Subject: Reception robot with keyboard, 30 a year

Hello,

We build special machines to order, each for a single customer, and several now want a white robot for the lobby. It greets visitors, answers them by voice or at its keyboard, and leads them to a room. It has a head that turns and nods, but no arms, and it carries nothing. We expect to build 30 a year. We are a small sheet-metal and machining shop: we don't laminate glass fibre, and we can't have steel moulds made.

It works indoors on hard floors. It must stay within 550 mm in width and depth, 1,350 mm in height and 55 kg, and turn on the spot within a 650 mm circle. It should lead at 0.4 m/s or more, cross 10 mm door sills, and climb 1:12 ramps and stand on them with the power off. On level floor, a 40 N push at face height from any side mustn't tip it. It must stop by itself before a stair.

The keyboard belongs between 650 and 900 mm above the floor, for people who stand and people in wheelchairs. Above it we need an opening of 266 by 184 mm, where some customers will have their own 12.1 inch display fitted later. The head should turn 50 degrees each way, and look up at a face 1.6 m high from 1.2 m away.

Our chargers are for 24 V. Please reckon with 100 W on average and three hours between charges. A caretaker should be able to change the batteries alone with one key, lifting no more than 7 kg at a time.

Staff need an emergency stop on the back. Letting it go mustn't start the robot. They must also be able to wheel the robot away when its batteries have run down.

Regards

---

**What the floor and the visitors ask**

I reckon with 45 kg, or 441 N. The finished robot comes to about 51 kg by estimate, but a light robot tips sooner, so 45 is the safe figure here. For what the parts must drive and bear I take 52 kg, or 510 N. A face about 1.14 m up and a 40 N push make 45 N m. A 1:12 ramp pulls with 510 × 0.083 = 42 N, a start at 0.5 m/s² takes 26 N and rolling perhaps 10 N. Together that is 78 N, or 2.9 N m at each of two 150 mm wheels.

To turn on the spot, the two drive wheels must sit on the middle line. Castors ahead and behind then hold the body upright. If all of them were rigid, the drive wheels would hang in the air at the foot of a ramp: with castors 193 mm from the axle, the gap is 193/12/2 = 8 mm. So the drives get a sprung cradle, whose wheels drop 12 mm and rise 13.

**Standing up to a push**

The springs share the weight between wheels and castors. Each is compressed by 15 mm at 3.4 N/mm, so the pair gives 102 N. The cradle's own 9 kg or so brings the wheels to 190 N, and 251 N is left for the castors. In pitch they hold 251 × 0.193 = 48 N m, against the 45 I need. The cradle's pivot lies 150 mm ahead of the axle and 54 above the floor, so with the brakes on, a push from ahead moves 40 × 54/150 = 14 N from the castors to the drive wheels. That leaves 46 N m, or about 57 if the robot weighs 51 kg.

Swivel castors lose here. A 100 mm wheel with 35 mm of trail sweeps a radius of 85, so even in a 550 mm body its pivot can't lie beyond 275 - 3 - 85 = 187. When the wheel trails inward its contact is at 152, which holds only 38 N m. I take four double omni wheels, which have no trail. They sit in pairs on two short aluminium bars.

Sideways, the cradle's cross bar ties both drive wheels together, so they resist roll: 190 × 0.21 + 251 × 0.055 = 54 N m.

The same sum picks the batteries. A lithium pack of equal energy would save about 9 kg, and the castors would then hold only some 31 N m. Two sealed lead batteries of 12 V and 22 Ah give 528 Wh, of which three hours at 100 W use 57 %. With 18 Ah in the same case they would give 432 Wh, too little once they have aged. Each may weigh 6.8 kg at most.

**The drives**

A wheel straight on a gearbox shaft is the simplest drive. But half the robot on one wheel is 255 N before any shock, and the shaft of a suitable 56 mm gear motor bears 250 N. So each wheel gets its own 15 mm axle in two 6002 bearings, and a 1:1 T5 belt brings the torque. At 7 N m on a pitch radius of 35 mm the belt pulls 200 N. With 255 N on the wheel, the axle's weakest section, at the start of the keyway, sees 255 × 36 / 132 mm³ = 70 MPa, and the belt adds about 10. As the axle turns, this stress alternates. Doubled for the keyway's notch it is 160 MPa, of some 250 that C45 bears endlessly, which leaves room for shocks.

The motors are about 200 mm long with their plugs, and there are 320 mm between the cradle's sides. They can't lie in line, so one goes ahead of the axle and one behind. They run at 60 rpm, which gives 0.47 m/s, and deliver 5 N m continuously. Each has a spring-applied brake of 0.1 N m behind a 51:1 gearbox, so about 5 N m at the wheel. Parking on the ramp asks 1.6.

To lift the front castors over a 10 mm sill takes about 160 × 30/40 = 120 N. The motors can push with 187 N, but the tyres need a friction of 0.63 on their 190 N.

**Frame**

A 6 mm steel base plate carries everything. The castor bars sit on tongues 66 mm wide. With all 320 N on one pair, a tongue's root sees 320 × 55 / 396 mm³ = 44 MPa. Four posts of 20 mm aluminium bar stand on the plate, and bent sheet decks hang between them: batteries lowest, then power electronics, then the computer. A welded frame would need a fixture and straightening. Here spring pins set each deck's height, and the decks' screws square the posts. Two stacked sheet boxes carry the chest and the head. Laser, brake and saw make nearly all of this without special tools. Sheet too thin for its thread gets self-clinching nuts.

**Shells without laminate**

The large shells are formed from ABS over wooden tools, with 3 degrees of draft. Front and back panels come off one tool. The sills are all flat faces, so they are cut and bent hot. Small shapes with bosses and hollows (pod, shoulder caps, neck, head) are printed in nylon powder. All are painted white.

**Console and head**

The keyboard and the display opening lie one above the other on a console that leans back 27 degrees from the vertical. At 45 degrees typing would be easier, but the opening's upper edge, 376 mm up the slope, would lie 266 mm behind the lip. Even with the lip at the 550 limit, that runs into the column under the head. At 27 degrees it lies 171 mm behind, clear of it.

Left open until a display is fitted, the opening would show the inside and let a child reach the turning loom. So a plate milled from 6 mm ABS closes it. Two aluminium straps on its back hook behind the opening's upper edge, and two screws below the opening hold it from outside. Held from inside, it would shut in the screws of the console's feet, which a key reaches only through the opening. A display fitted later must cover the two screw holes or use them.

The eyes are 1,133 mm up. A face at 1,600, seen from 1.2 m, needs 21 degrees of upward tilt; I give 25, and 15 down. A servo on the neck's fork, inside the head, does this. With 1 kg out of balance by 20 mm it holds 0.2 N m, and I allow it 0.7 continuously.

For the pan, a motor on the axis would block the way for the cables. I put it beside the neck with a 3:1 belt, and the head's loom runs through a hollow shaft. The motor's 35 rpm become 70 degrees a second, of which I use 60. Its 0.7 N m become 2.1, limited to 1.5. Turning the head takes under 0.1 N m, and the loom's drag comes on top. A pin in the shaft meets screw heads at 62 degrees each way.

**Stops, stairs and wheeling by hand**

The stop button drops two relays in series, which cut the drives, and closes the brakes. The relays hold themselves, so letting the button go does nothing; a separate reset button pulls them in. A hold-to-run button lifts the brakes straight from the batteries, ahead of the main switch and the low-voltage cut-off. On the power board the pan motor has a plug type of its own, since one that fits a brake's socket could leave that brake open at a stair.

Eight range sensors watch for stairs. Four look down ahead of and behind the drive wheels, and four look out under the skirt at the floor 107 mm beyond the castors. Both brakes together could hold back with 136 N, but braking on the way forward takes 54/150 of its own force off the sprung wheels. At a tyre friction of 0.8 that leaves 118 N, so the robot stops in 0.47² × 52 / (2 × 118) = 49 mm. If the brakes take 0.1 s to close, 47 mm come on top. Of the 107 mm that leaves 11, or 0.02 s, for the sensors and the controller. At a friction of 0.5 nothing is left, so the controller holds the robot to 0.4 m/s. At 52 kg it then stops in 0.4² × 52 / (2 × 80) = 52 mm, plus 40 for the brakes.

**Putting it together and keeping it going**

The cradle and castor bars are built at the bench and bolted to the base plate. Posts, decks and boards follow from below upward, then the boxes and the pan drive. The harness is laid and tested while everything is open. Then come skirt, chest and head, and the display plate goes on once the console's feet are screwed down. The batteries' cables run up the back, those of the range sensors through combs in the left wing. The head's leads end on a small board inside it, and the aerial's at a plug of its own, so the head comes off without opening the body. The batteries slide out at the back, behind a door with four screws and a clamp with two thumb screws. Spare batteries are supplied with sling, fuse, boot and leads already on, so the caretaker only has to plug them in.

**Check against the brief**

- Width and depth: met, 487 mm over the screw heads and 500 mm, or 527 and 540 with 20 mm switch strips, of 550. Height: met, 1,221 mm with the aerial, of 1,350. Turning circle: met, about 552 mm, or 592, of 650.
- Mass: 51 kg by estimate, or 52 with the switch strips, under 55; to be weighed.
- Speed: met, 0.4 m/s. Ramp: met, 3 N m asked of 5 at 52 kg, and parking 1.6 of 5. The tyres need a friction of 78/190 = 0.41, under the 0.5 reckoned at a stair.
- Sills of 10 mm: to be tested, since they depend on the tyres' grip; 52 kg need a friction of 0.63. Backward the pivot takes 43 N off the tyres, which then need 0.82, so the robot must cross forward.
- Push of 40 N: met by calculation in roll, 45 N m against 54, but not yet shown in pitch, against 46. There is almost no margin there before one pair of castors begins to lift, and each millimetre between the centre of gravity and the axle's line costs 0.4 N m. Its place must be worked out and checked on scales, and weight moved if need be. But as the pair lifts, the springs relax by up to 12 mm and hand some 80 N to the other pair, so tipping over takes more.
- Stairs: to be tested, since the sum leaves hardly any margin; the sensors' delay, the brakes' closing time and the tyres' grip decide. If it falls short even at 0.4 m/s, the sensors must look further out.
- Keyboard: met, 721 to 803 mm up, within 650 to 900. Display opening: met, 266 by 184 mm.
- Head: met, 60 degrees each way for the 50 asked, and 25 up for 21.
- Three hours at 24 V and 100 W: to be tested, with new batteries and with old ones. Lead batteries give less than their rating when emptied this fast, and less again with age. At three quarters of it, less a fifth for age, 528 × 0.75 × 0.8 = 317 Wh are left for the 300 needed, where 18 Ah would leave 259. That is only 6 % to spare on two guessed losses, so an aged pair must be run for three hours too.
- Battery change: met as to the one key; the weight is to be checked on the scales, fuse and leads included. In proportion to the 5.7 kg of 18 Ah, a battery of 22 Ah comes to 7 kg without them, so it is ordered at 6.8 kg at most, which makes 6.9 with them.
- Stop without restart: met by the circuit, since only the reset button pulls the relays in. Wheeling with run-down batteries: to be tested, since the brakes still need some voltage. If they stay shut, the release button needs a small battery of its own.
- Chargers: 24 V fits, but the buyer must still say whether they suit sealed lead batteries. Their plugs must fit the XLR socket and join its third contact to minus.
- Voice: to be tested in a noisy lobby, with the microphone and two 1 W loudspeakers drawn; if they fall short, a better microphone, or stronger loudspeakers with a stronger amplifier, must go in.

Some weak spots remain. The skirt is rigid and nothing senses a touch, so it can pin a leg with 187 N. That need is missed. Rubber switch strips round its foot must open the stop circuit, and it has still to be worked out how they follow the skirt's corners past ports and screws, how their leads reach that circuit, and how far they yield. The controller holds the robot to 0.1 m/s toward anything near: after a touch on a strip it would then roll on 13 mm, where 0.4 m/s would take 92, far more than a strip yields. The force on a leg is to be measured. The keyboard stands steep, which suits short questions only.

**Stairs and shins: not yet safe**

The switch strips aren't in the model that follows. They, the trial at a stair and the check of the centre of gravity hold up its release.

design.py (build123d, millimetres) builds the pieces and their assembly, and ends with product, the parts list, where each made piece names the folder of its shop programs. Its other words: bodies: what moves as one, the first standing still; joins: how the copies of a body hold; joints: a tree, each at 0 in the pose drawn; stops: copies that meet at the end of a range; couples: gears, screws, belts and cables; followers: pushed along until they touch; rolls: how it runs on the floor; springs: their two ends; cables: drawn only; order: each copy with the way it comes from, and how far; show: about six seconds of the product at work; along: threaded on before the wire is fixed; yearly: how many are made in a year; spec: the ratings, loads, sizes and flows of such a product; drives: what moves each axis; tools: tool points with their payload. Part 1 of 5:

FILE: design.py
"""Wheeled reception and guide robot with a keyboard console and a pan-tilt head. It faces -y; its left side is +x."""
import functools
from math import asin, cos, degrees, pi, radians, sin, sqrt, tan

from build123d import *


# ---------------------------------------------------------------- skirt
FOOT_Z, LEAN = 30, 6  # lower edge of the skirt; its front and back lean in
DRAFT = 3
PANEL_FOOT, PANEL_RIM, PANEL_TOP, PANEL_R = 215, 107, 641.5, 9
PANEL_WALL, WING_WALL = 2.65, 3  # as formed
BUMPER_HALF, BUMPER_Y, BUMPER_Z, BUMPER_R, LEDGE, LEDGE_R = 124.5, 250, 150, 28, 30, 9
WING_IN, WING_OUT, WING_TIP, WING_PROUD, WING_LAND, CREASE_R = 137, 242, 688, 6, 11, 7
LAND_TURN, FACET_TURN, SIDE_LEAN, ROOF = 3, 43, 1.4, 52  # degrees
SEAM_LOW, SEAM_HIGH, SEAM_INNER, SEAM_OUTER, SEAM = 150, 204, 204, 116, 0.8  # the slanted seam between wing and sill
PORT_L, PORT_W, PORT_Z, PORT_X = 44, 20, 128, 188  # range sensor ports
POD_PROUD, POD_WALL, POD_EDGE = 52, 2.5, 7
POD_ROOT = (571, 196, 115, 94, 70)  # top, bottom, half width at top and bottom, lower corner radius
POD_FACE = (515, 213, 76, 74, 56)
SLOT_Z, SLOT_H, SLOT_R, SLOT_LIP, SLOT_PLAN = 330, 36, 12, 2.5, ((0, -186), (30, -186), (104, -219))  # the scanner's slot
SCANNER_Y, SCANNER_BASE, SCANNER_BASE_H, SCANNER_D, SCANNER_H, SCANNER_HOLES = -208, 50, 41, 40, 70, (40, 30)
SCANNER_WINDOW = (58, 88, 323)  # width, height, middle
DOOR_Z, DOOR_OPENING, DOOR_SIZE, DOOR_SCREWS, DOOR_T = 281, (204, 178), (244, 196), (226, 150), 3  # the batteries slide out level with their tray
FAN_Z, FAN, FAN_T, FAN_HOLES = 582, 80, 25, 71.5
SWITCH_X, SWITCH_Z, SWITCH_CUTOUT = 45, 462, (28.5, 22)
SOCKET_HOLE, SOCKET_HOLES, SOCKET_FLANGE = 24, (19, 24), 2  # XLR, D size
RESET_X, RESET_HOLE = 90, 16.25

# ---------------------------------------------------------------- chest
CHEST_FOOT, CHEST_TOP, CHEST_SPLIT, CHEST_EDGE = 646, 1013, -25, 9
SPACER_L, SPACER_X, SPACER_Z, CHEST_REAR_R, CHEST_SEAM = 65, 32, 690, 60, 0.5
FRONT_WALL, BACK_WALL = 2.8, 2.7  # as formed
LIP_Y, LIP_Z, SLOPE, DROOP = -246, 664, 27, 7.5  # the console's lower edge, its lean, and the fall of its underside
CHEST_ROWS = ((131.5, 623, 46), (131.5, 741, 110), (165.5, 835, 130), (153, 1060, 0))  # half width, height and corner radius at the seam
BAY, BAY_V = (266, 184), 284  # opening for a 12.1 inch display, which isn't fitted; v runs up the console
BLANK_LAP, BLANK_FOOT, BLANK_PROUD, BLANK_GAP, BLANK_SLIDE, BLANK_HOLES, BLANK_STRAP = 5, 17, 3, 0.2, 6, (200, 18), (16, 40)  # the plate that closes it until then; it goes in low and slides up
KEYBOARD_V, KEYBOARD_BEZEL, KEYBOARD_CUTOUT, KEYBOARD_DEPTH, KEY_PITCH = 109, (208, 91), (199, 80), 16, 13.7
GASKET_T, GASKET_FITTED = 2, 1.4  # foam under the keyboard's rim
KEY_ROWS = ([1] * 4 + [5] + [1] * 5, [2] + [1] * 12, [1.75] + [1] * 10 + [2.25], [1.5] + [1] * 11 + [1.5], [1] * 14)
GRILLE_X, GRILLE_V, GRILLE_SLOT = 81, 32, 2.4
GRILLE_ARCS = ((4, 7.5, 16), (9.5, 12, 12.5), (16.5, 15.5, 6))  # each slot: x at its middle and at its ends, half height
CAP_Z, CAP_WALL = 946, 2.5
CAP_REACH, CAP_TRIM = 89, (75, 55)  # an ellipse with these half axes ends the run-out in a land of 1.5, not a feather edge
CAP_ROWS = ((54, -4, 46), (52, 4, 33), (49, 12, 22), (43, 27, 7), (35, 42, 1), (26, 56, 0), (17, 67, 0), (9, 73, 0), (3, 75, 0))  # radius, height, and how far its foot runs out downward
STOP_Z, STOP_HOLE = 785, 22.5  # between two spacers, which take a blow on it
RELEASE_Z = 725  # the brake release, under the hand that wheels the robot
RAIL_Z, RAIL_LAP, RAIL_T = (690, 990), 22, 4  # a rail backs each side seam, and laps that far under both shells
SEAM_SCREW_Z, SEAM_SCREW_IN, SEAM_BOSS, SEAM_INSERT = (710, 795), 12, 11, (5, 6)
STAY_Z, STAY_D, STAY_BORE, STAY_FLOOR = 822, 16, 9, 4  # the rail's stay to the cage
COVER, COVER_Y, COVER_TOP, COVER_R, COVER_EDGE, COVER_WALL, COVER_SKIRT, COVER_LEAN = (254, 170), 27, 1032, 44, 10, 2.5, 9, 20
COVER_GAP, COVER_BOSS, COVER_BOSS_HOLE, COVER_PAD_D, COVER_PAD_FITTED = 1.5, 9, 12, 22, 4.5  # the cover floats over the formed roofs, and foam pads hold them
ROOF_NOTCH = ((-60, -40), (-60, 44), (-22, 76), (60, 76), (70, 100), (98, 100), (113, 82), (113, -40))  # under the top cover
CHIN_NOTCH = ((90, -146), (118, -86))  # takes the feather edge off the console's underside
CAGE_T, CAGE_FRONT, CAGE_BACK, CAGE_LIP, CAGE_WINDOW = 2, -48, 57, 18, 150
LOWER_CAGE_HALF, UPPER_CAGE_HALF, CAGE_JOINT_Z = 94, 122, 906
CHEST_REAR = CAGE_BACK + SPACER_L + BACK_WALL
UPPER_WINDOW, LOWER_WINDOWS, CAGE_SLOT_Z = (916, 972), ((795, 883), (722, 775)), 897

# ---------------------------------------------------------------- neck and head
HEAD_Z, HEAD_HALF, HEAD_HIGH, HEAD_FRONT, HEAD_WALL = 1136, 115, 78, 90, 2.5
HEAD_REAR, HEAD_SPLIT, HEAD_OPENING = 86, -22, (85, -71, 70)  # opening: width, front, rear
HEAD_TURNS = (3, 11, 19, 28, 37, 47, 58, 69, 79, 86, 90)  # degrees round its profile at which the sections lie
HEAD_LIP = (110.6, 74.1)
EYE_X, EYE_Z, EYE_D, EYE_Y = 57, -3, 34, -68.5
GOGGLE_R, GOGGLE_WAIST_R, GOGGLE_FLOOR, GOGGLE_BOW, GOGGLE_BLEND = 36, 111, -72, 450, 6
BROW_Z, BROW_D, NUB_D, NUB_H = 52, 8, 18, 8
NECK_D, NECK_WALL, MOUTH_Z, MOUTH_Y, MOUTH_R, MOUTH_HOLE, NECK_FLARE = 78, 2.5, 1064, -46, 30.5, 7, 6
DOME_R, DOME_TOP = 70, 1095  # closes the head's opening
PAN_RANGE, TILT_RANGE = (-62, 62), (-25, 15)  # pan from stop to stop, of which 60 each way are used; tilt is positive downward
NECK_PLATE_Z, NECK_PLATE_T = 998, 3
PAN_BEARING, TILT_BEARING = (20, 32, 7, 23.8), (8, 22, 7, 12.5)  # 6804 and 608: bore, outside, width, inner ring
PAN_HOUSING_Z, PAN_HOUSING_L, PAN_FLANGE_Z, PAN_PULLEY_Z, PAN_BORE = 982, 18, 1033, 1007.5, 14
PAN_BELT_C, PAN_MOTOR_TURN, PAN_SCREW_R, PAN_TENSION = 118.46, 44, 22.5, 3  # HTD 3M, 120 teeth
TRIP_Z, TRIP_D, TRIP_L, PIN_SEAT, END_STOP_R, END_STOP_HEAD = 1004.5, 5, 30, 4.97, 24, 8.5  # the pin meets two screw heads
LIMIT_R, LIMIT_PRESSED, LIMIT_HOLE = 40, 14.4, 3.2  # a switch trips at 14.8 and bottoms at 14; wide holes set it
YOKE_HALF, YOKE_W, YOKE_T, YOKE_RISE, YOKE_HOLES, CHEEK_X, WEB_Y = 30, 32, 3, 24, (17, 26), 47, -40
SERVO_CASE, SERVO_AXIS, SERVO_HOLES, HORN_R = (40.4, 20), 10.1, (49.5, 10), 7  # standard servo
CAMERA_Y, CAMERA, CAMERA_HOLES = -48, 32, 28
HEAD_BOARD, HEAD_BOARD_Y, HEAD_BOARD_HOLES, LOOM_ROW, HEAD_ROW = (68, 24), 35, ((-29, 0), (29, 0)), -5, 6
HEAD_SOCKETS = {"camera 1": -19, "brow": -9, "microphone": -1, "servo": 8, "camera 2": 19}  # JST PH, XH for the servo and ZH for the second camera: each plug passes the pan shaft's bore

# ---------------------------------------------------------------- frame and running gear
BASE_Z, BASE_T = 32, 6
BASE_TOP = BASE_Z + BASE_T
BASE_QUARTER = ((152, 82), (233, 82), (233, 128), (156, 202), (139, 202), (139, 100), (132.5, 100), (127.5, 185), (77, 185), (77, 138), (33, 138), (33, 243))
POST, POST_X, POST_Y, WAIST_Z = 20, 123, 116, 642
POST_SLIDE, PIN_D, PIN_L, EAR_H = 2, 3, 16, 18  # the rear posts stand that far in while the decks come down onto their pins
DECK_T, TRAY_TOP, POWER_TOP, COMPUTER_TOP, DECK_SCREW_DROP = 3, 195, 398, 515, 19
WAIST_TOP = WAIST_Z + DECK_T
WAIST_HALF, WAIST_R, WAIST_CHEEK_L, WAIST_CHEEK_H, WAIST_CHEEK_R = WING_IN - 1, 4, 288, WING_TIP - WAIST_Z - 5, 6
PANEL_SCREW_Z, GROMMETS, NECK_GROMMET_Y, GROMMET_HOLE = (95, 330, 600), ((-80, 86), (80, 86), (0, -100)), 70, 20
LANE_X, LANE_Y, LANE_PITCH, COMB_HOLES = 146, 112, 4, ((4, -22), (20, -25))  # signal cables run side by side up the left wing
CLIP_BAND, CLIP_REACH, BUNDLE_D, PAIR_D = 1.2, 8, 12, 7  # P-clips
WHEEL_D, WHEEL_W, TRACK, WHEEL_BEARING = 150, 32, 420, (15, 32, 9, 20.4)  # bearing 6002
BRACKET_X, BRACKET_T, DRIVE_BELT_C, DRIVE_TURN = 166, 6, 77.5, 65  # T5, 75 teeth; the left motor lies ahead of the axle, the right one behind it
BRACKET_OUTLINE = ((-162, 42), (24, 50.5), (100, 62), (112, 80), (70, 163), (-70, 163), (-112, 80), (-162, 64))  # y and z; its heel and its top are the cradle's stops
PIVOT_Y, PIVOT_Z, PIVOT_PLAY, CRADLE_RANGE = -150, 54, 0.2, (-4.6, 4.9)  # the wheels drop 12 and rise 13
BAR, BAR_Z, BAR_SCREWS, BAR_PINS, BLOCK_H, BLOCK_SCREWS = (50, 20), 116, 17, 38, 30, 30  # flat bar of the cross bar and the pivot blocks
HUB_L, HUB_D, HUB_FLANGE, HUB_SCREW_R, HUB_FLOOR = 40, 38, 56, 23, 3
AXLE_D, AXLE_SHOULDER, AXLE_END, KEY, KEY_L, KEY_DEPTH = 12, 6, 58, 4, 36, 2.5  # from the bracket's outer face; DIN 6885
WHEEL_HUB_L, WASHER_D, WASHER_T = 30, 22, 3
MOTOR_PILOT, MOTOR_SCREW_R, MOTOR_NOTCH, MOTOR_PLATE, MOTOR_PLATE_T, MOTOR_SHAFT_D = 32, 22, 58, (44, 100), 3, 12
TENSION_HOLES, TENSION_RISE, SLACKEN, TIGHTEN = (14, 86), 5, 3, 2  # the motor's plate slides on screws that lie clear of pulley and tyre
CASTOR_Y, CASTOR_D, CASTOR_W, CASTOR_SLEEVE = 193, 100, 38, (17, 8, 41)  # omni wheels, which have no trail and sweep no room; sleeve: outside, bore, length
ROLLER_D, ROLLER_L, ROLLERS, ROLLER_WIRE = 19, 20, 9, 3  # each of an omni wheel's two rows
CASTOR_BAR, CASTOR_BAR_L, CASTOR_BAR_SCREWS, CASTOR_THREAD, CASTOR_WASHER = 25, 66, 16, 19, (16, 8.4, 1.6)
STAIR_CORNER, STAIR_STANDOFF = (212, 133), 30  # four sensors look down, ahead of and behind the drive wheels
NOSE_X, NOSE_Y, NOSE_TILT, NOSE_FOOT, NOSE_LEG, NOSE_REACH, NOSE_W = 100, 148, 68, 19, 29, 16, 46  # four look out under the skirt, at the floor 107 beyond the castors
BUFFER_H, HEEL_Y, HEEL_PAD = 15, 96, (16, 20, 3)  # the cradle's stops, both of rubber
SPRING_X, SPRING_WIRE, SPRING_D, SPRING_COILS, SPRING_FREE, SEAT_D, SEAT_T = 125, 2.5, 28, 7, 81, 22.5, 6
SPRING_FITTED = TRAY_TOP - DECK_T - BAR_Z - BAR[1] / 2
BATTERY, BATTERY_GAP, BATTERY_PLAY, PAD_T, PAD_FITTED = (77, 181, 167), 3, 2, 6, 4  # soft pads at both ends take up the batteries' scatter
STRAP_W, STRAP_T, STRAP_FLANGE, CLAMP_W, THUMB_X, THUMB_Z = 60, 1.5, (20, 122), 200, 93, 18
LUG_X, LUG_Y, SLING_W, SLING_T, SLING_Z, PLUG_X, PLUG_Z, PLUG_HOLES = 28.5, 80.5, 25, 1.2, 48, 94, 105, 25  # XT60 sockets
STANDOFF, BOARD_T = 8, 1.6
POWER_BOARD, CONTROL_BOARD, DRIVER_BOARD, AMPLIFIER_BOARD, BOARD_MARGIN = (170, 80), (86, 130), (90, 70), (50, 64), 5
POWER_HOLES = [(i * (POWER_BOARD[0] / 2 - BOARD_MARGIN), j * (POWER_BOARD[1] / 2 - BOARD_MARGIN)) for i in (-1, 0, 1) for j in (-1, 1)]
POWER_SOCKETS = {"supply": (58, 32), "wheel driver": (14, -31), "converter": (70, -12), "servo supply": (30, -31), "stop": (-14, 33), "pan motor": (-41, 33), "reset": (-60, 33),
                 "controller": (-76, 4), "left brake": (-12, -32), "right brake": (-24, -32), "standby": (44, 31), "release": (13, 33)}
CONTROL_SOCKETS = {"supply": (-14, -57), "servo supply": (14, -57), "power board": (24, 14)} | {name: (x, 49 - 14 * k) for x, names in (
    (35, ("brow", "limits", "wheel driver", "pan encoder", "servo", "right encoder", "left encoder")),
    (-35, ("ranger 2", "ranger 4", "ranger 5", "stairs 6", "stairs 3", "ranger 1", "ranger 3", "ranger 6")),
    (-24, ("stairs 2", "stairs 4", "stairs 5", "stairs 1"))) for k, name in enumerate(names)}
COMPUTER_BOARD, COMPUTER_HOLES = (170, 170), ((-78.7, -80.1), (-78.7, 74.8), (78.8, -80.1), (78.8, 52))  # mini-ITX
# teeth, pitch, outside, groove depth, mouth and floor, face, flange diameter and thickness, hub diameter and length
T5_WHEEL = (44, 5, 69.2, 1.95, 3.4, 1.8, 15, 0, 0, 40, 8)  # without flanges, so that the belt slides on from the side
T5_MOTOR = (*T5_WHEEL[:6], 12, 75, 1.5, 40, 0)  # without a hub, so that the belt runs over the middle of the motor's shaft
HTD3_60 = (60, 3, 56.54, 1.28, 2.1, 1.5, 10.3, 61, 1.2, 38, 7.5)
HTD3_20 = (20, 3, 18.34, 1.28, 2.1, 1.3, 10.3, 23, 1.2, 14, 7.5)
CLEAR = {2: 2.4, 3: 3.4, 4: 4.5, 5: 5.5, 6: 6.6, 8: 9}  # clearance holes
COVER_HOLE, CLINCH_HOLE = 5, 5.4  # for M4: wide in the formed covers, and the seat of a self-clinching nut
POST_TOP_HOLE = 7  # for M6: wide, since the decks space the posts
EDGE_BREAK = 0.3  # milled on the cut edges of base plate and waist plate, which hands meet

# Turned profiles as (radius, z)
PAN_SEAT, TILT_SEAT = ((bearing[1] - 0.01) / 2 for bearing in (PAN_BEARING, TILT_BEARING))  # M7
JOURNAL = (WHEEL_BEARING[0] + 0.01) / 2  # m5, ground
PAN_JOURNAL, TILT_JOURNAL = ((bearing[0] - 0.02) / 2 for bearing in (PAN_BEARING, TILT_BEARING))  # push fits
PAN_L = PAN_FLANGE_Z - PAN_HOUSING_Z
HUB_SEAT, HUB_GROOVE = HUB_FLOOR - HUB_L, -4.5  # the bearings lie between these
HUB_BACK = -BRACKET_T - 6
HUB_OUTSIDE = ((HUB_D / 2 - 0.6, 0), (HUB_D / 2 - 0.1, -0.5), (HUB_D / 2 - 0.1, -BRACKET_T), (HUB_FLANGE / 2 - 0.5, -BRACKET_T), (HUB_FLANGE / 2, -BRACKET_T - 0.5),
               (HUB_FLANGE / 2, HUB_BACK + 0.5), (HUB_FLANGE / 2 - 0.5, HUB_BACK), (HUB_D / 2, HUB_BACK), (HUB_D / 2, 0.5 - HUB_L), (HUB_D / 2 - 0.5, -HUB_L))
HUB_INSIDE = ((16.5, 0), (16, -0.5), (16, HUB_SEAT), (14, HUB_SEAT), (14, -HUB_L))
AXLE_OUTSIDE = ((5.49, AXLE_END), (5.99, AXLE_END - 0.5), (5.99, AXLE_SHOULDER), (7, AXLE_SHOULDER), (JOURNAL, AXLE_SHOULDER - 0.5), (JOURNAL, HUB_GROOVE - 9), (9.2, HUB_GROOVE - 9), (9.5, HUB_GROOVE - 9.3),
                (9.5, HUB_SEAT + 9.3), (9.2, HUB_SEAT + 9), (JOURNAL, HUB_SEAT + 9), (JOURNAL, HUB_SEAT), (7, HUB_SEAT - 0.5))
PAN_HOUSING_OUTSIDE = ((18.4, PAN_HOUSING_L), (18.9, PAN_HOUSING_L - 0.5), (18.9, 16), (28.5, 16), (29, 15.5), (29, 11.5), (28.5, 11), (19, 11), (19, 0.5), (18.5, 0))
PAN_HOUSING_INSIDE = ((16.4, PAN_HOUSING_L), (PAN_SEAT, PAN_HOUSING_L - 0.4), (PAN_SEAT, PAN_HOUSING_L - 7), (14.5, PAN_HOUSING_L - 7), (14.5, 7), (PAN_SEAT, 7), (PAN_SEAT, 0.4), (16.4, 0))
PAN_SHAFT_OUTSIDE = ((8.6, PAN_L + 2.5), (8.9, PAN_L + 2.2), (8.9, PAN_L), (19.5, PAN_L), (20, PAN_L - 0.5), (20, PAN_L - 4.5), (19.5, PAN_L - 5), (12.49, PAN_L - 5),
                     (12.49, PAN_HOUSING_L + 1), (11.5, PAN_HOUSING_L), (PAN_JOURNAL, PAN_HOUSING_L), (PAN_JOURNAL, -3), (9.5, -3.5))
PAN_SHAFT_INSIDE = ((PAN_BORE / 2 + 0.5, PAN_L + 2.5), (PAN_BORE / 2, PAN_L + 2), (PAN_BORE / 2, -3), (PAN_BORE / 2 + 0.5, -3.5))
CUP_OUTSIDE = ((12.5, 12), (13, 11.5), (13, 3), (20.5, 3), (21, 2.5), (21, 0.5), (20.5, 0), (6.9, 0), (6.9, -1.6), (6.5, -2))
CUP_INSIDE = ((11.4, 12), (TILT_SEAT, 11.6), (TILT_SEAT, 5), (9, 5), (9, 3), (5, 3), (5, -2))
TILT_PIN_OUTSIDE = ((3.5, 16), (TILT_JOURNAL, 15.5), (TILT_JOURNAL, 7.5), (5, 7.5), (5.45, 7), (5.45, 0), (13.5, 0), (14, -0.5), (14, -2.5), (13.5, -3))
INNER_CLIP, OUTER_CLIP, CLIP_T, CLIP_GROOVE = 33.7, 19, 1.2, 1.3  # DIN 472 and 471 grooves
PAN_FLAT = (12, PAN_PULLEY_Z - PAN_HOUSING_Z + 0.5, 7)  # from the axis, start, length


# ================================================================ places
UP = (Align.CENTER, Align.CENTER, Align.MIN)
DOWN = (Align.CENTER, Align.CENTER, Align.MAX)
X, Y, Z = Vector(1, 0, 0), Vector(0, 1, 0), Vector(0, 0, 1)
SIDES = (Rot(0, 0, 0), Rot(0, 0, 180))
HALF_TURN = SIDES[1]


def at(x, y, z, way=Z, across=None):
    """A place whose z axis points that way."""
    return Plane(origin=(x, y, z), x_dir=across, z_dir=way).location


def both(places):
    return [side * place for side in SIDES for place in places]


def grid(place, width, height, z=0):
    return [place * Pos(i * width / 2, j * height / 2, z) for i in (-1, 1) for j in (-1, 1)]


def pair(place, width, z=0):
    return [place * Pos(i * width / 2, 0, z) for i in (-1, 1)]


def ring(place, radius, count, z=0, first=45):
    return [place * Rot(0, 0, first + 360 * k / count) * Pos(radius, 0, z) for k in range(count)]


def flipped(places, z=0):
    return [place * Pos(0, 0, z) * Rot(180, 0, 0) for place in places]


def within(home, places):
    return [home.inverse() * place for place in places]


def slope(angle):
    return tan(radians(angle))


def panel_y(z):
    return -PANEL_FOOT + (z - FOOT_Z) * slope(LEAN)


def panel_x(y, inset=0):
    """Half the width over a centre panel's side walls, which bear on the posts."""
    return POST_X + POST / 2 + PANEL_WALL - inset + (POST_Y + POST / 2 - abs(y)) * slope(DRAFT)


def on_panel(x, z, out=0):
    return at(x, panel_y(z), z, PANEL_FACE.z_dir, X) * Pos(0, 0, out)


def wing_x(z, inset=0):
    return WING_OUT - (z - FOOT_Z) * slope(SIDE_LEAN) - inset / cos(radians(SIDE_LEAN))


def on_wing(y, z):
    return at(wing_x(z), y, z, WING_SIDE.z_dir, Y)


def wing_face(end, turn):
    return Plane((WING_IN + WING_LAND, end * (PANEL_FOOT + WING_PROUD), FOOT_Z), (-end, slope(turn), 0), (slope(turn), end, slope(LEAN)))


def on_facet(end):
    face = wing_face(end, FACET_TURN)
    y = PANEL_FOOT + WING_PROUD - (PORT_X - WING_IN - WING_LAND) * slope(FACET_TURN) - (PORT_Z - FOOT_Z) * slope(LEAN)
    return at(PORT_X, end * y, PORT_Z, face.z_dir, face.x_dir)


def chest_roof(end):
    return Plane((0, CHEST_SPLIT, CHEST_TOP), X, (0, end * slope(DRAFT), 1))


def on_chest_side(side, z):
    """On a flat stretch of the console's side wall, just ahead of the seam."""
    (x0, z0, _), (x1, z1, _) = next(rows for rows in zip(CHEST_ROWS, CHEST_ROWS[1:]) if z < rows[1][1])
    flare = (x1 - x0) / (z1 - z0)
    taper = flare * slope(DROOP) + slope(DRAFT) * sqrt(1 + flare ** 2)
    return at(side * (x0 + (z - z0) * flare - SEAM_SCREW_IN * taper), CHEST_SPLIT - SEAM_SCREW_IN, z, (side, -taper, -flare))


def board_screws(place, size):
    return grid(place, size[0] - 2 * BOARD_MARGIN, size[1] - 2 * BOARD_MARGIN, BOARD_T)


def points(places):
    return [(place.position.X, place.position.Y) for place in places]


PANEL_FACE = Plane((0, -PANEL_FOOT, FOOT_Z), X, (0, -1, slope(LEAN)))
WING_SIDE = Plane((WING_OUT, 0, FOOT_Z), Y, (1, 0, slope(SIDE_LEAN)))
WING_ROOF = Plane((WING_IN, 0, WING_TIP), Y, (slope(ROOF), 0, 1))
CONSOLE = Plane((0, LIP_Y, LIP_Z), X, (0, -1, slope(SLOPE)))
CHEST_BACK_FACE = Plane((0, CHEST_REAR, 0), -X, Y)

BASE = Pos(0, 0, BASE_Z)
POSTS = [Pos(i * POST_X, j * POST_Y, BASE_TOP) for i in (-1, 1) for j in (-1, 1)]
TRAY, POWER_DECK, COMPUTER_DECK, WAIST = Pos(0, 0, TRAY_TOP), Pos(0, 0, POWER_TOP), Pos(0, 0, COMPUTER_TOP), Pos(0, 0, WAIST_Z)
DECK_TOPS = (TRAY_TOP, POWER_TOP, COMPUTER_TOP)
BRACKETS = [Plane.YZ.offset(x).location for x in (BRACKET_X - BRACKET_T, -BRACKET_X)]
HUB = at(BRACKET_X, 0, WHEEL_D / 2, X, Z)
AXLE = HUB * Rot(0, 0, DRIVE_TURN)
MOTOR = AXLE * Pos(DRIVE_BELT_C, 0, 0)
WHEEL_PULLEY, MOTOR_PULLEY = AXLE * Pos(0, 0, AXLE_SHOULDER + T5_WHEEL[6] + T5_WHEEL[10]) * Rot(180, 0, 0), MOTOR * Pos(0, 0, AXLE_SHOULDER + 1)
WHEEL_BELT = AXLE * Pos(0, 0, AXLE_SHOULDER + 1 + T5_MOTOR[8] + T5_MOTOR[6] / 2)
WHEEL = AXLE * Pos(0, 0, TRACK / 2 - BRACKET_X)
KEYWAY = at(AXLE_D / 2 - KEY_DEPTH, 0, AXLE_SHOULDER + 2 + KEY_L / 2, X, Z)
CASTOR_BARS = both([Pos(0, -CASTOR_Y, BASE_TOP)])
CASTOR_WASHERS = [at(side * CASTOR_BAR_L / 2, end * CASTOR_Y, CASTOR_D / 2, side * X, -Z) for end in (-1, 1) for side in (1, -1)]
CASTORS = [washer * Pos(0, 0, CASTOR_WASHER[2] + CASTOR_SLEEVE[2] / 2) for washer in CASTOR_WASHERS]
ROLLER_ROWS = [Rot(0, 0, turn) * Pos(0, 0, side * (CASTOR_W - ROLLER_D) / 2) for side, turn in ((1, 0), (-1, 180 / ROLLERS))]  # each fills the other's gaps
CROSS_BAR, BAR_END = at(0, 0, BAR_Z, X, Y), at(BRACKET_X, 0, BAR_Z, X, Y)
PIVOT_X = BRACKET_X - BRACKET_T - 1 - PIVOT_PLAY
PIVOTS = [at(side * PIVOT_X, PIVOT_Y, PIVOT_Z, side * X) for side in (1, -1)]
BLOCKS = [Pos(side * (PIVOT_X - BAR[1] / 2), PIVOT_Y, BASE_TOP) for side in (1, -1)]
SPRINGS = both([Pos(SPRING_X, 0, BAR_Z + BAR[1] / 2)])
SPRING_SEATS = SPRINGS + flipped(SPRINGS, SPRING_FITTED)
BUFFERS = both([Pos(BRACKET_X - BRACKET_T / 2, 0, TRAY_TOP - DECK_T)])
HEEL_PADS = [Pos(side * (BRACKET_X - BRACKET_T / 2), HEEL_Y, BASE_TOP) for side in (1, -1)]
SILL_BRACKET_X = wing_x(BASE_TOP + 2 * DECK_T, WING_WALL) - 2 * DECK_T
SILL_BRACKETS = [Pos(SILL_BRACKET_X, end * 98, BASE_TOP) for end in (-1, 1)]
PORT = at(0, -BUMPER_Y, PORT_Z, -Y, X)
BEZELS = both([PORT * Pos(0, 0, -PANEL_WALL)]) + both([on_facet(end) * Pos(0, 0, -WING_WALL) for end in (-1, 1)])
BEZEL_DEPTH, RANGER_HOLES = 17, 37
RANGERS = [bezel * Pos(0, 0, -BEZEL_DEPTH) for bezel in BEZELS]
CORNER_SENSORS = [at(STAIR_CORNER[0], end * STAIR_CORNER[1], BASE_TOP + STAIR_STANDOFF, -Z, (1, -end * slope(FACET_TURN), 0)) for end in (-1, 1)]
NOSE_BRACKETS = [turn * Pos(side * end * NOSE_X, -NOSE_Y, BASE_TOP) for turn, end in zip(SIDES, (1, -1)) for side in (1, -1)]
NOSE_SEAT = Pos(0, 0, 2 * DECK_T) * Rot(-NOSE_TILT, 0, 0) * at(0, -NOSE_REACH, -DECK_T, -Z, X)
NOSE_SENSORS = [bracket * NOSE_SEAT for bracket in NOSE_BRACKETS]
STAIR_SENSORS = NOSE_SENSORS + both(CORNER_SENSORS)
POD = PANEL_FACE.location
SCANNER = Pos(0, SCANNER_Y, SLOT_Z - SCANNER_BASE_H)
DOOR, FAN_PLACE = HALF_TURN * on_panel(0, DOOR_Z), HALF_TURN * on_panel(0, FAN_Z, -PANEL_WALL)
SWITCH, SOCKET = HALF_TURN * on_panel(-SWITCH_X, SWITCH_Z), HALF_TURN * on_panel(SWITCH_X, SWITCH_Z)
SOCKET_PLATE = SOCKET * Pos(0, 0, -PANEL_WALL)
RESET = HALF_TURN * on_panel(RESET_X, SWITCH_Z)
BATTERIES = pair(TRAY, BATTERY[0] + BATTERY_GAP)
BOOTS, FUSES = ([place * Pos(side * LUG_X, LUG_Y, BATTERY[2] - 15) for place in BATTERIES] for side in (-1, 1))  # on the minus and the plus lugs
CLAMP_Y = BATTERY[1] / 2 + PAD_FITTED
BATTERY_CLAMP, BATTERY_STOP = both([TRAY * Pos(0, CLAMP_Y, 0)])
STRAP_HALF, STRAP_H = BATTERY[0] + BATTERY_GAP / 2 + BATTERY_PLAY + STRAP_T, BATTERY[2] + BATTERY_PLAY
STRAP = TRAY * Pos(0, 0, STRAP_H)
BATTERY_PADS = [stop * at(0, 0, 13, -Y, X) for stop in (BATTERY_CLAMP, BATTERY_STOP)]
BATTERY_SOCKETS = [at(side * PLUG_X, CLAMP_Y - STRAP_T, TRAY_TOP + PLUG_Z, Y, Z) for side in (-1, 1)]
POWER = POWER_DECK * Pos(0, 62, STANDOFF)
DRIVER = POWER_DECK * Pos(0, -58, STANDOFF)
CONVERTER, SERVO_SUPPLY = POWER_DECK * Pos(-160, 0, 0) * Rot(0, 0, 90), POWER_DECK * Pos(160, 0, 0) * Rot(0, 0, 90)
CONVERTER_SIZE, SERVO_SUPPLY_SIZE, FUSE_SIZE = (74, 74, 32, 88), (46, 32, 18, 58), (17, 24, 44)  # case and ear holes
COMPUTER = COMPUTER_DECK * Pos(0, -5, STANDOFF)
CONTROLLER, AMPLIFIER = COMPUTER_DECK * Pos(160, 0, STANDOFF), COMPUTER_DECK * Pos(-160, 0, STANDOFF)
LOWER_CAGE, UPPER_CAGE, NECK_PLATE = Pos(0, CAGE_BACK, WAIST_TOP), Pos(0, 0, CAGE_JOINT_Z), Pos(0, 0, NECK_PLATE_Z)
NECK_PLATE_TOP = NECK_PLATE_Z + NECK_PLATE_T
GROMMET_PLACES = [Pos(x, y, WAIST_TOP) for x, y in GROMMETS] + [Pos(0, NECK_GROMMET_Y, NECK_PLATE_TOP)]
COMBS = [at(LANE_X, end * LANE_Y, top + DOOR_T / 2, end * Z, X) for top in DECK_TOPS[1:] for end in (-1, 1)]
BUNDLE_CLIPS, PAIR_CLIP = [at(-90, CAGE_BACK, 935, Y, -X), at(-84, CAGE_BACK, STOP_Z, Y, X)], at(84, CAGE_BACK, STOP_Z, Y, -X)
KEYBOARD_SEAT = CONSOLE.location * Pos(0, KEYBOARD_V, 0)
KEYBOARD = KEYBOARD_SEAT * Pos(0, 0, GASKET_FITTED)
KEYBOARD_CLAMPS = pair(KEYBOARD, 140, -KEYBOARD_DEPTH)
BLANK = CONSOLE.location * Pos(0, BAY_V, 0)
BLANK_TOP, BLANK_BOTTOM = (BLANK * Pos(0, y, 0) for y in (BAY[1] / 2 + BLANK_LAP - BLANK_STRAP[1] / 2, -BAY[1] / 2 - 10))
BLANK_STRAPS = pair(BLANK_TOP, BLANK_HOLES[0], -FRONT_WALL - BLANK_GAP)
GRILLES = pair(CONSOLE.location * Pos(0, GRILLE_V, 0), 2 * GRILLE_X)
FOOT_Y = -100
FOOT_X = CHEST_ROWS[0][0] - FRONT_WALL - (CHEST_SPLIT - FOOT_Y) * slope(DRAFT)
CHEST_FEET = [Pos(side * FOOT_X, FOOT_Y, WAIST_TOP) * Rot(0, 0, 90 - side * (90 + DRAFT)) for side in (1, -1)]
SHOULDER_LEAN = (CHEST_ROWS[2][0] - CHEST_ROWS[3][0]) / (CHEST_ROWS[3][1] - CHEST_ROWS[2][1])
CAPS = [at(side * (CHEST_ROWS[2][0] - (CAP_Z - CHEST_ROWS[2][1]) * SHOULDER_LEAN), CHEST_SPLIT, CAP_Z, (side, 0, SHOULDER_LEAN), Y) for side in (-1, 1)]
CAP_BOSSES = [Rot(0, DRAFT, 0) * Pos(x, y, 0) for x, y in ((13, -28), (13, 28), (31, 0))]
STOP, RELEASE = (at(0, CHEST_REAR, z, Y, -X) for z in (STOP_Z, RELEASE_Z))
STAYS = [at(side * LOWER_CAGE_HALF, CHEST_SPLIT - RAIL_LAP / 2, STAY_Z, side * X) for side in (1, -1)]
SPACERS = [spacer for z in (SPACER_Z, STOP_Z) for spacer in pair(at(0, CAGE_BACK, z, Y, X), 2 * SPACER_X)]
TOP_COVER = Pos(0, 0, CHEST_TOP)
PAN = Pos(0, 0, PAN_HOUSING_Z)
PAN_BELT = Pos(0, 0, PAN_PULLEY_Z) * Rot(0, 0, PAN_MOTOR_TURN)
PAN_MOTOR = NECK_PLATE * Rot(0, 0, PAN_MOTOR_TURN) * Pos(PAN_BELT_C, 0, 0)
PAN_MOTOR_CASE = PAN_MOTOR * Rot(0, 0, -60)  # turned so that a key reaches its screws past pinion and belt
PAN_PULLEY = Pos(0, 0, PAN_PULLEY_Z) * Rot(0, 0, -90)
ROLLER, LEVER_PIVOT, LEVER_RISE = (6.3, 14.4), (-8.6, 7.6), 12.5  # of a limit switch, from the middle of its screws
LEVER_RANGE, LIMIT_T, LIMIT_PITCH = (0, 10.5), 6.4, 9.5
LIMIT_SEATS = [Rot(0, 0, side * PAN_RANGE[1]) * at(-side * (TRIP_D / 2 + LIMIT_PRESSED), LIMIT_R, NECK_PLATE_TOP, Z, -Y) for side in (-1, 1)]
LIMITS = flipped(LIMIT_SEATS[:1], LIMIT_T) + LIMIT_SEATS[1:]  # both levers face the pin
END_STOP_TURN = PAN_RANGE[1] + degrees(asin((TRIP_D + END_STOP_HEAD) / 2 / END_STOP_R))
TRIP_PIN = at(0, PAN_BORE / 2 + 0.2, TRIP_Z, Y)
YOKE, HEAD = Pos(0, 0, PAN_FLANGE_Z), Pos(0, 0, HEAD_Z)
SERVO, CUP = at(YOKE_HALF, 0, HEAD_Z, X, Z), at(-YOKE_HALF, 0, HEAD_Z, -X, Z)
TILT_PIN = at(-CHEEK_X - YOKE_T, 0, HEAD_Z, X, Z)
EYES = pair(at(0, EYE_Y, HEAD_Z + EYE_Z, -Y, X), 2 * EYE_X)
CAMERAS = [eye * Pos(0, 0, EYE_Y - CAMERA_Y) for eye in EYES]
BROW = at(0, -70, HEAD_Z + BROW_Z, -Y, X)
NUB = HEAD * Pos(0, 0, HEAD_HIGH - 0.6)
MICROPHONE = at(0, MOUTH_Y + 2.5, MOUTH_Z, -Y, X)
HEAD_INSERTS = grid(at(0, HEAD_SPLIT, HEAD_Z, Y, X), 168, 54)
JUNCTION = Pos(0, HEAD_BOARD_Y, DOME_TOP)

# Where each fastener's head bears; those that can be seen lie at the sides and the back, but for two on the display plate
POST_FOOT_SCREWS = flipped(POSTS, -BASE_T)
POST_TOP_SCREWS = [post * Pos(0, 0, WAIST_TOP - BASE_TOP) for post in POSTS]
DECK_SCREWS = [at(i * POST_X, j * (POST_Y + POST / 2 + DECK_T), top - DECK_SCREW_DROP, j * Y) for top in DECK_TOPS for j in (-1, 1) for i in (-1, 1)]
DECK_PINS = [Pos(0, 0, -(EAR_H + PIN_D) / 2) * screw * Pos(0, 0, 1) for screw in DECK_SCREWS]
BAR_END_SCREWS, BAR_END_PINS = pair(BAR_END, BAR_SCREWS), pair(BAR_END, BAR_PINS)
BLOCK_FOOT_SCREWS = flipped([block * Pos(0, j * BLOCK_SCREWS / 2, 0) for block in BLOCKS for j in (-1, 1)], -BASE_T)
SEAT_SCREWS = [seat * Pos(0, 0, SEAT_T) for seat in SPRING_SEATS]
HUB_SCREWS = flipped(ring(HUB, HUB_SCREW_R, 4), HUB_BACK)
MOTOR_SCREWS = ring(MOTOR, MOTOR_SCREW_R, 4, MOTOR_PLATE_T)
TENSION_SCREWS = grid(MOTOR * Pos(TENSION_RISE, 0, 0), *TENSION_HOLES, MOTOR_PLATE_T)
CASTOR_BAR_FOOT_SCREWS = flipped([screw for bar in CASTOR_BARS for screw in pair(bar, CASTOR_BAR_SCREWS)], -BASE_T)
CASTOR_BOLTS = [castor * Pos(0, 0, CASTOR_SLEEVE[2] / 2) for castor in CASTORS]
NOSE_SCREWS = [screw for bracket in NOSE_BRACKETS for screw in pair(bracket * Pos(0, 10, 0), 24, DECK_T)]
SILL_BRACKET_SCREWS = [bracket * Pos(-16, j * 8, DECK_T) for bracket in SILL_BRACKETS for j in (-1, 1)]
SILL_SCREWS = [on_wing(j * y, z) for y, z in ((98, 62), (16, 174)) for j in (-1, 1)]
WING_SCREWS = [on_wing(j * 52, z) for z in (TRAY_TOP + 22, COMPUTER_TOP + 20) for j in (-1, 1)]
PANEL_SCREWS = [at(i * panel_x(POST_Y - 3.8), -POST_Y, z, i * X) for i in (-1, 1) for z in PANEL_SCREW_Z]
RANGER_SCREWS = [screw for ranger in RANGERS for screw in flipped(pair(ranger, RANGER_HOLES), -1.5)]
STAIR_SCREWS = [screw for sensor in STAIR_SENSORS for screw in flipped(pair(sensor, RANGER_HOLES), -1.5)]
STAIR_STANDOFFS = [screw * Pos(0, 0, -1.5 - STAIR_STANDOFF) for screw in STAIR_SCREWS[8:]]
POD_SCREWS = flipped([on_panel(i * x, z) for x, z in ((62, 490), (52, 262)) for i in (-1, 1)], -PANEL_WALL)
SCANNER_SCREWS = flipped(grid(SCANNER, *SCANNER_HOLES), -CAGE_T)
SHELF_SCREWS = pair(on_panel(0, 266), 32)
DOOR_SCREW_PLACES = grid(DOOR, *DOOR_SCREWS, DOOR_T)
FAN_SCREWS = grid(FAN_PLACE, FAN_HOLES, FAN_HOLES, PANEL_WALL)
SOCKET_SCREWS = [SOCKET * Pos(k * SOCKET_HOLES[0] / 2, -k * SOCKET_HOLES[1] / 2, SOCKET_FLANGE) for k in (-1, 1)]
STRAP_SCREWS = grid(TRAY * Pos(0, 20, 0), 2 * STRAP_HALF + 20, 78, STRAP_T)
STOP_SCREWS = pair(BATTERY_STOP * Pos(0, 15, 0), 100, CAGE_T)
THUMB_SCREWS = pair(BATTERY_CLAMP * at(0, CAGE_T, THUMB_Z, Y, X), 2 * THUMB_X)
PLUG_SCREWS = [screw for socket in BATTERY_SOCKETS for screw in pair(socket, PLUG_HOLES, STRAP_T)]
CONVERTER_SCREWS = pair(CONVERTER, CONVERTER_SIZE[3], 3) + pair(SERVO_SUPPLY, SERVO_SUPPLY_SIZE[3], 3)
LOWER_BOARD_SCREWS = [POWER * Pos(x, y, BOARD_T) for x, y in POWER_HOLES] + board_screws(DRIVER, DRIVER_BOARD)
COMB_SCREWS = [Pos((comb * Pos(x, y, 0)).position + Z * DOOR_T / 2) for comb in COMBS for x, y in COMB_HOLES]
CLIP_SCREWS = [clip * Pos(d / 2 + CLIP_REACH, 0, 2 * CLIP_BAND) for clip, d in zip([*BUNDLE_CLIPS, PAIR_CLIP], (BUNDLE_D, BUNDLE_D, PAIR_D))]
UPPER_BOARD_SCREWS = [COMPUTER * Pos(x, y, BOARD_T) for x, y in COMPUTER_HOLES] + board_screws(CONTROLLER, CONTROL_BOARD) + board_screws(AMPLIFIER, AMPLIFIER_BOARD)
CAGE_FOOT_SCREWS = grid(Pos(0, 0, WAIST_TOP + CAGE_T), 2 * LOWER_CAGE_HALF + 22, 70)
CAGE_JOINT_SCREWS = grid(UPPER_CAGE * Pos(0, 0, CAGE_T), 2 * LOWER_CAGE_HALF + 22, 70)
NECK_PLATE_SCREWS = grid(Pos(0, 0, NECK_PLATE_TOP), 2 * UPPER_CAGE_HALF + 22, 70)
FOOT_SCREWS = [foot * Pos(-35, 0, 5) for foot in CHEST_FEET]
KEYBOARD_SCREWS = flipped([clamp * Pos(0, j * 22, 0) for clamp in KEYBOARD_CLAMPS for j in (-1, 1)], -CAGE_T)
BLANK_SCREWS = flipped(grid(BLANK_TOP, *BLANK_HOLES), -FRONT_WALL - BLANK_GAP - CAGE_T)
BLANK_INSERTS = [screw * Pos(0, 0, -CAGE_T) for screw in BLANK_SCREWS]
PLATE_SCREWS = pair(BLANK_BOTTOM, DOOR_SCREWS[1], BLANK_PROUD)
CAP_SCREWS = flipped([cap * boss for cap in CAPS for boss in CAP_BOSSES], -BACK_WALL)
CHEST_SCREWS = [spacer * Pos(0, 0, CHEST_REAR - CAGE_BACK) for spacer in SPACERS]
STAY_SCREWS = [stay * Pos(0, 0, STAY_FLOOR) for stay in STAYS]
SEAM_SCREWS = [on_chest_side(side, z) for side in (1, -1) for z in SEAM_SCREW_Z]
SEAM_INSERTS = [screw * Pos(0, 0, -FRONT_WALL) for screw in SEAM_SCREWS]
COVER_SCREWS = [Pos(i * x, y, NECK_PLATE_TOP + 4) for x, y in ((80, -38), (45, 88)) for i in (-1, 1)]
COVER_PADS = [at(x, y, CHEST_TOP - abs(y - CHEST_SPLIT) * slope(DRAFT), chest_roof(1 if y > CHEST_SPLIT else -1).z_dir) for x, y in points(COVER_SCREWS)]
PAN_HOUSING_SCREWS = flipped(ring(PAN, PAN_SCREW_R, 4), 11)
END_STOPS = [Rot(0, 0, side * END_STOP_TURN) * Pos(0, END_STOP_R, NECK_PLATE_TOP) for side in (-1, 1)]
PAN_MOTOR_SCREWS = ring(PAN_MOTOR_CASE * Pos(7, 0, 0), 15.5, 3, NECK_PLATE_T, 0)
LIMIT_SCREWS = [screw for seat in LIMIT_SEATS for screw in pair(seat, LIMIT_PITCH, LIMIT_T)]
YOKE_SCREWS = grid(YOKE, *YOKE_HOLES, YOKE_T)  # a long key reaches them past the servo, and the head lifts off whole
NECK_SCREWS = ring(YOKE, 26, 2, YOKE_T + 3, 72)
SERVO_SCREWS = grid(SERVO * Pos(SERVO_AXIS - SERVO_CASE[0] / 2, 0, 0), *SERVO_HOLES, 2.5)
CUP_SCREWS = pair(CUP, 34, 3)
HORN_SCREWS = ring(at(CHEEK_X + YOKE_T, 0, HEAD_Z, X, Z), HORN_R, 4)
TILT_PIN_SCREWS = flipped(pair(TILT_PIN, 20), -3)
FACE_SCREWS = grid(at(0, WEB_Y + YOKE_T, HEAD_Z, Y, X), 48, 24)
CAMERA_SCREWS = flipped([camera * Pos(k * CAMERA_HOLES / 2, k * CAMERA_HOLES / 2, 0) for camera in CAMERAS for k in (-1, 1)], -BOARD_T)
HEAD_SCREWS = [insert * Pos(0, 0, 4) for insert in HEAD_INSERTS]
JUNCTION_SCREWS = [JUNCTION * Pos(x, y, BOARD_T) for x, y in HEAD_BOARD_HOLES]


# ================================================================ features
def rod(places, d, top, bottom, mode=Mode.ADD):
    """A boss of diameter d along each place's z axis."""
    with Locations(*[place * Pos(0, 0, bottom) for place in places]):
        Cylinder(d / 2, top - bottom, align=UP, mode=mode)


def drill(places, d, top, bottom):
    rod(places, d, top, bottom, Mode.SUBTRACT)


def block(size, place=(0, 0, 0), align=UP, mode=Mode.ADD):
    with Locations(place):
        Box(*size, align=align, mode=mode)


def behind(plane, depth=0):
    """Keeps what lies that deep behind the plane."""
    split(bisect_by=plane.offset(-depth), keep=Keep.BOTTOM)


def bend(start, width, t, angle=90):
    """Bends the sheet toward start's z, at a radius of one thickness. start lies on the outer face, x along the bend; the leg's plane is given back."""
    axis = Axis(start.origin + start.z_dir * 2 * t, start.x_dir)
    revolve(Face.make_rect(width, t, Plane(start.origin + start.z_dir * t / 2, start.x_dir, start.y_dir)), axis, angle)
    turn = Axis((0, 0, 0), start.x_dir)
    return Plane(axis.position - start.z_dir.rotate(turn, angle) * 2 * t, start.x_dir, start.z_dir.rotate(turn, angle))


def leg(start, width, length, t, corner=0):
    """A flat leg from the end of a bend; gives back the plane from which the sheet can bend the other way."""
    with BuildSketch(start) as outline:
        Rectangle(width, length, align=(Align.CENTER, Align.MIN))
        if corner:
            fillet(vertices().group_by(Axis.Y)[-1], corner)
    extrude(outline.sketch, amount=t, dir=start.z_dir)
    return Plane(start.origin + start.y_dir * length + start.z_dir * t, -start.x_dir, -start.z_dir)


def edge(origin, outward, fold):
    return Plane(origin, outward.cross(fold), fold)


def turned(outside, inside=None, mode=Mode.ADD):
    """Revolves a profile about z; without a bore it closes on the axis."""
    with BuildSketch(Plane.XZ) as section:
        Polygon(*outside, *(inside or ((0, outside[0][1]), (0, outside[-1][1])))[::-1], align=None)
    revolve(section.sketch, Axis.Z, mode=mode)


def mirrored(half):
    return [*half, *[(-x, y) for x, y in half[::-1] if x]]


def rounded(corners, radius):
    with BuildSketch() as outline:
        Polygon(*corners, align=None)
        fillet(vertices(), radius)
    return outline.sketch


def cut(outline, places, top, bottom):
    """Cuts the sketch through at each place, between two heights."""
    for plane in map(Plane, places):
        extrude(plane.offset(bottom) * outline, amount=top - bottom, dir=plane.z_dir, mode=Mode.SUBTRACT)

# ================================================================ skirt
@functools.cache
def panel_body(inset=0, past=0):
    """A centre panel with its bumper, that far inside the skin and that far past its open edges."""
    ledge = Plane((0, -BUMPER_Y, BUMPER_Z), X, (0, -slope(LEDGE), 1))
    with BuildPart() as bumper:
        with BuildSketch(Plane.XY.offset(FOOT_Z - past)):
            Polygon(*mirrored([(BUMPER_HALF - inset - 100 * slope(DRAFT), inset - BUMPER_Y), (BUMPER_HALF - inset, inset + 100 - BUMPER_Y)]), align=None)
            fillet(vertices().group_by(Axis.Y)[0], BUMPER_R - inset)
        extrude(amount=300, dir=Z)
        behind(ledge, inset)
        fillet(faces().filter_by(ledge)[0].edges().sort_by(Axis.Y)[:-1], LEDGE_R - inset)
    with BuildPart() as body:
        with BuildSketch(Plane.XY.offset(FOOT_Z - past)):
            Polygon(*mirrored([(panel_x(y, inset), y) for y in (-BUMPER_Y, past - PANEL_RIM)]), align=None)
        extrude(amount=PANEL_TOP - FOOT_Z + 2 * past, dir=Z)
        behind(PANEL_FACE, inset)
        fillet(faces().filter_by(PANEL_FACE)[0].edges().sort_by(SortBy.LENGTH)[-2:], PANEL_R - inset)
        add(bumper.part)
    return body.part


def port_outline(grow=0):
    with BuildSketch() as port:
        SlotOverall(PORT_L + 2 * grow, PORT_W + 2 * grow)
    return port.sketch


def opening(size, radius):
    with BuildSketch() as outline:
        RectangleRounded(*size, radius)
    return outline.sketch


def fan_grille():
    with BuildSketch() as grille:
        for y in range(-32, 33, 8):
            with Locations((0, y)):
                SlotOverall(round(2 * sqrt(38 ** 2 - y ** 2)), 4.6)
    return grille.sketch


@functools.cache
def centre_panel():
    with BuildPart() as panel:
        add(panel_body())
        add(panel_body(PANEL_WALL, 1), mode=Mode.SUBTRACT)
        cut(port_outline(), [PORT], 1, -PANEL_WALL - 1)
        drill(PANEL_SCREWS, COVER_HOLE, 1, -PANEL_WALL - 1)
    return panel.part


def make_front_panel():
    with BuildPart() as panel:
        add(centre_panel())
        cut(opening(SCANNER_WINDOW[:2], 4), [on_panel(0, SCANNER_WINDOW[2])], 1, -PANEL_WALL - 1)  # behind the pod
        drill(POD_SCREWS, 4, 1, -PANEL_WALL - 1)
        drill(SHELF_SCREWS, CLEAR[4], 1, -PANEL_WALL - 1)
    return panel.part


def make_back_panel():  # off the same tool as the front panel
    door, fan, switch, socket = within(HALF_TURN, [DOOR, FAN_PLACE, SWITCH, SOCKET])
    with BuildPart() as panel:
        add(centre_panel())
        cut(opening(DOOR_OPENING, 4), [door], 1, -PANEL_WALL - 1)
        cut(fan_grille(), [fan], PANEL_WALL + 1, -1)
        cut(opening(SWITCH_CUTOUT, 1.1), [switch], 1, -PANEL_WALL - 1)
        drill([socket], SOCKET_HOLE, 1, -PANEL_WALL - 1)
        drill(within(HALF_TURN, [RESET]), RESET_HOLE, 1, -PANEL_WALL - 1)
        drill(within(HALF_TURN, SOCKET_SCREWS), CLEAR[3], 0, -SOCKET_FLANGE - PANEL_WALL - 1)
        drill(within(HALF_TURN, DOOR_SCREW_PLACES + FAN_SCREWS), CLEAR[4], 1, -DOOR_T - PANEL_WALL - 1)
    return panel.part


def make_battery_door():
    with BuildPart() as door:
        with BuildSketch():
            RectangleRounded(*DOOR_SIZE, 8)
            with Locations((0, -45)), GridLocations(70, 11, 2, 5):
                SlotOverall(56, 4.5, mode=Mode.SUBTRACT)  # air inlet
            with GridLocations(*DOOR_SCREWS, 2, 2):
                Circle(CLEAR[4] / 2, mode=Mode.SUBTRACT)
        extrude(amount=DOOR_T)
    return door.part


def make_door_rail():
    with BuildPart() as rail:
        with BuildSketch():
            RectangleRounded(18, DOOR_SCREWS[1] + 20, 3)
            with GridLocations(0, DOOR_SCREWS[1], 1, 2):
                Circle(CLINCH_HOLE / 2, mode=Mode.SUBTRACT)
        extrude(amount=-DECK_T)
    return rail.part


def make_socket_plate():  # takes the charge socket's screws
    with BuildPart() as plate:
        extrude(opening([side + 14 for side in SOCKET_HOLES], 4), amount=-DECK_T)
        drill([Pos()], SOCKET_HOLE, 0, -DECK_T)
        drill(within(SOCKET_PLATE, SOCKET_SCREWS), 3, 0, -10)
    return plate.part


@functools.cache
def wing_body(inset=0, past=0):
    """A wing and its sill as one faceted body."""
    with BuildPart() as body:
        block((200, 600, 800), (WING_IN - past, 0, FOOT_Z - past), (Align.MIN, Align.CENTER, Align.MIN))
        for plane in (WING_SIDE, WING_ROOF, *(wing_face(end, turn) for end in (-1, 1) for turn in (LAND_TURN, FACET_TURN))):
            behind(plane, inset)
        fillet([e for e in edges() if e.center().X > WING_IN - past + 0.1 and e.center().Z > FOOT_Z - past + 0.1], CREASE_R - inset)
    return body.part


def seam_line(lift=0):
    """The seam as (y, z), from end to end."""
    half = [(SEAM_OUTER, SEAM_HIGH + lift), (SEAM_INNER, SEAM_LOW + lift), (BUMPER_Y - 20, SEAM_LOW + lift)]
    return [(-y, z) for y, z in half[::-1]] + half


def under_seam(lift=0):
    line = seam_line(lift)
    with BuildPart() as below:
        with BuildSketch(Plane.YZ):
            Polygon(*line, (line[-1][0], 0), (line[0][0], 0), align=None)
            fillet([v for v in vertices() if v.Y > 0 and abs(v.X) < line[-1][0] - 1], 6)
        extrude(amount=300, dir=X)
    return below.part


def make_wing():
    with BuildPart() as wing:
        add(wing_body())
        add(wing_body(WING_WALL, 1), mode=Mode.SUBTRACT)
        add(under_seam(SEAM), mode=Mode.SUBTRACT)
        drill(WING_SCREWS, COVER_HOLE, 1, -WING_WALL - 1)
    return wing.part


def make_sill():
    with BuildPart() as skin:
        add(wing_body())
        add(under_seam(), mode=Mode.INTERSECT)
    with BuildPart() as sill:
        add(Solid.thicken(Shell([face for face in skin.faces() if face.normal_at().X > 0.01]), -WING_WALL))
        cut(port_outline(), [on_facet(-1), on_facet(1)], 1, -WING_WALL - 1)
        drill(SILL_SCREWS, COVER_HOLE, 1, -WING_WALL - 1)
    return sill.part


def make_sensor_bezel():
    with BuildPart() as bezel:
        extrude(port_outline(-0.25), amount=PANEL_WALL)
        extrude(port_outline(4), amount=-2)  # bonded behind the shell
        extrude(port_outline(1), amount=-BEZEL_DEPTH)
        loft([Pos(0, 0, PANEL_WALL) * port_outline(-1.3), Pos(0, 0, -4) * port_outline(-6)], mode=Mode.SUBTRACT)
        block((30.2, 13.6, BEZEL_DEPTH - 4), (0, 0, -BEZEL_DEPTH), mode=Mode.SUBTRACT)
        drill(pair(Pos(0, 0, -BEZEL_DEPTH), RANGER_HOLES), 2.3, 10, 0)
    return bezel.part


def pod_section(row, inset):
    top, low, wide, narrow, radius = row
    with BuildSketch() as section:
        Polygon(*mirrored([(half, (z - FOOT_Z) / cos(radians(LEAN))) for half, z in ((narrow, low), (wide, top))]), align=None)
        fillet(vertices().group_by(Axis.Y)[0], radius)
        fillet(vertices().group_by(Axis.Y)[-1], 12)
        if inset:
            offset(amount=-inset)
    return section.sketch


def scanner_slot(grow):
    with BuildPart() as slot:
        with BuildSketch(Plane.XY.offset(SLOT_Z - grow)):
            Polygon(*mirrored([*[(x, y + grow) for x, y in SLOT_PLAN[1:]], (SLOT_PLAN[-1][0], -BUMPER_Y)]), align=None)
        extrude(amount=SLOT_H + 2 * grow, dir=Z)
        fillet([e for e in edges().filter_by(Plane.XY) if e.center().Y > SLOT_PLAN[-1][1] + grow], SLOT_R + grow)
    return POD.inverse() * slot.part
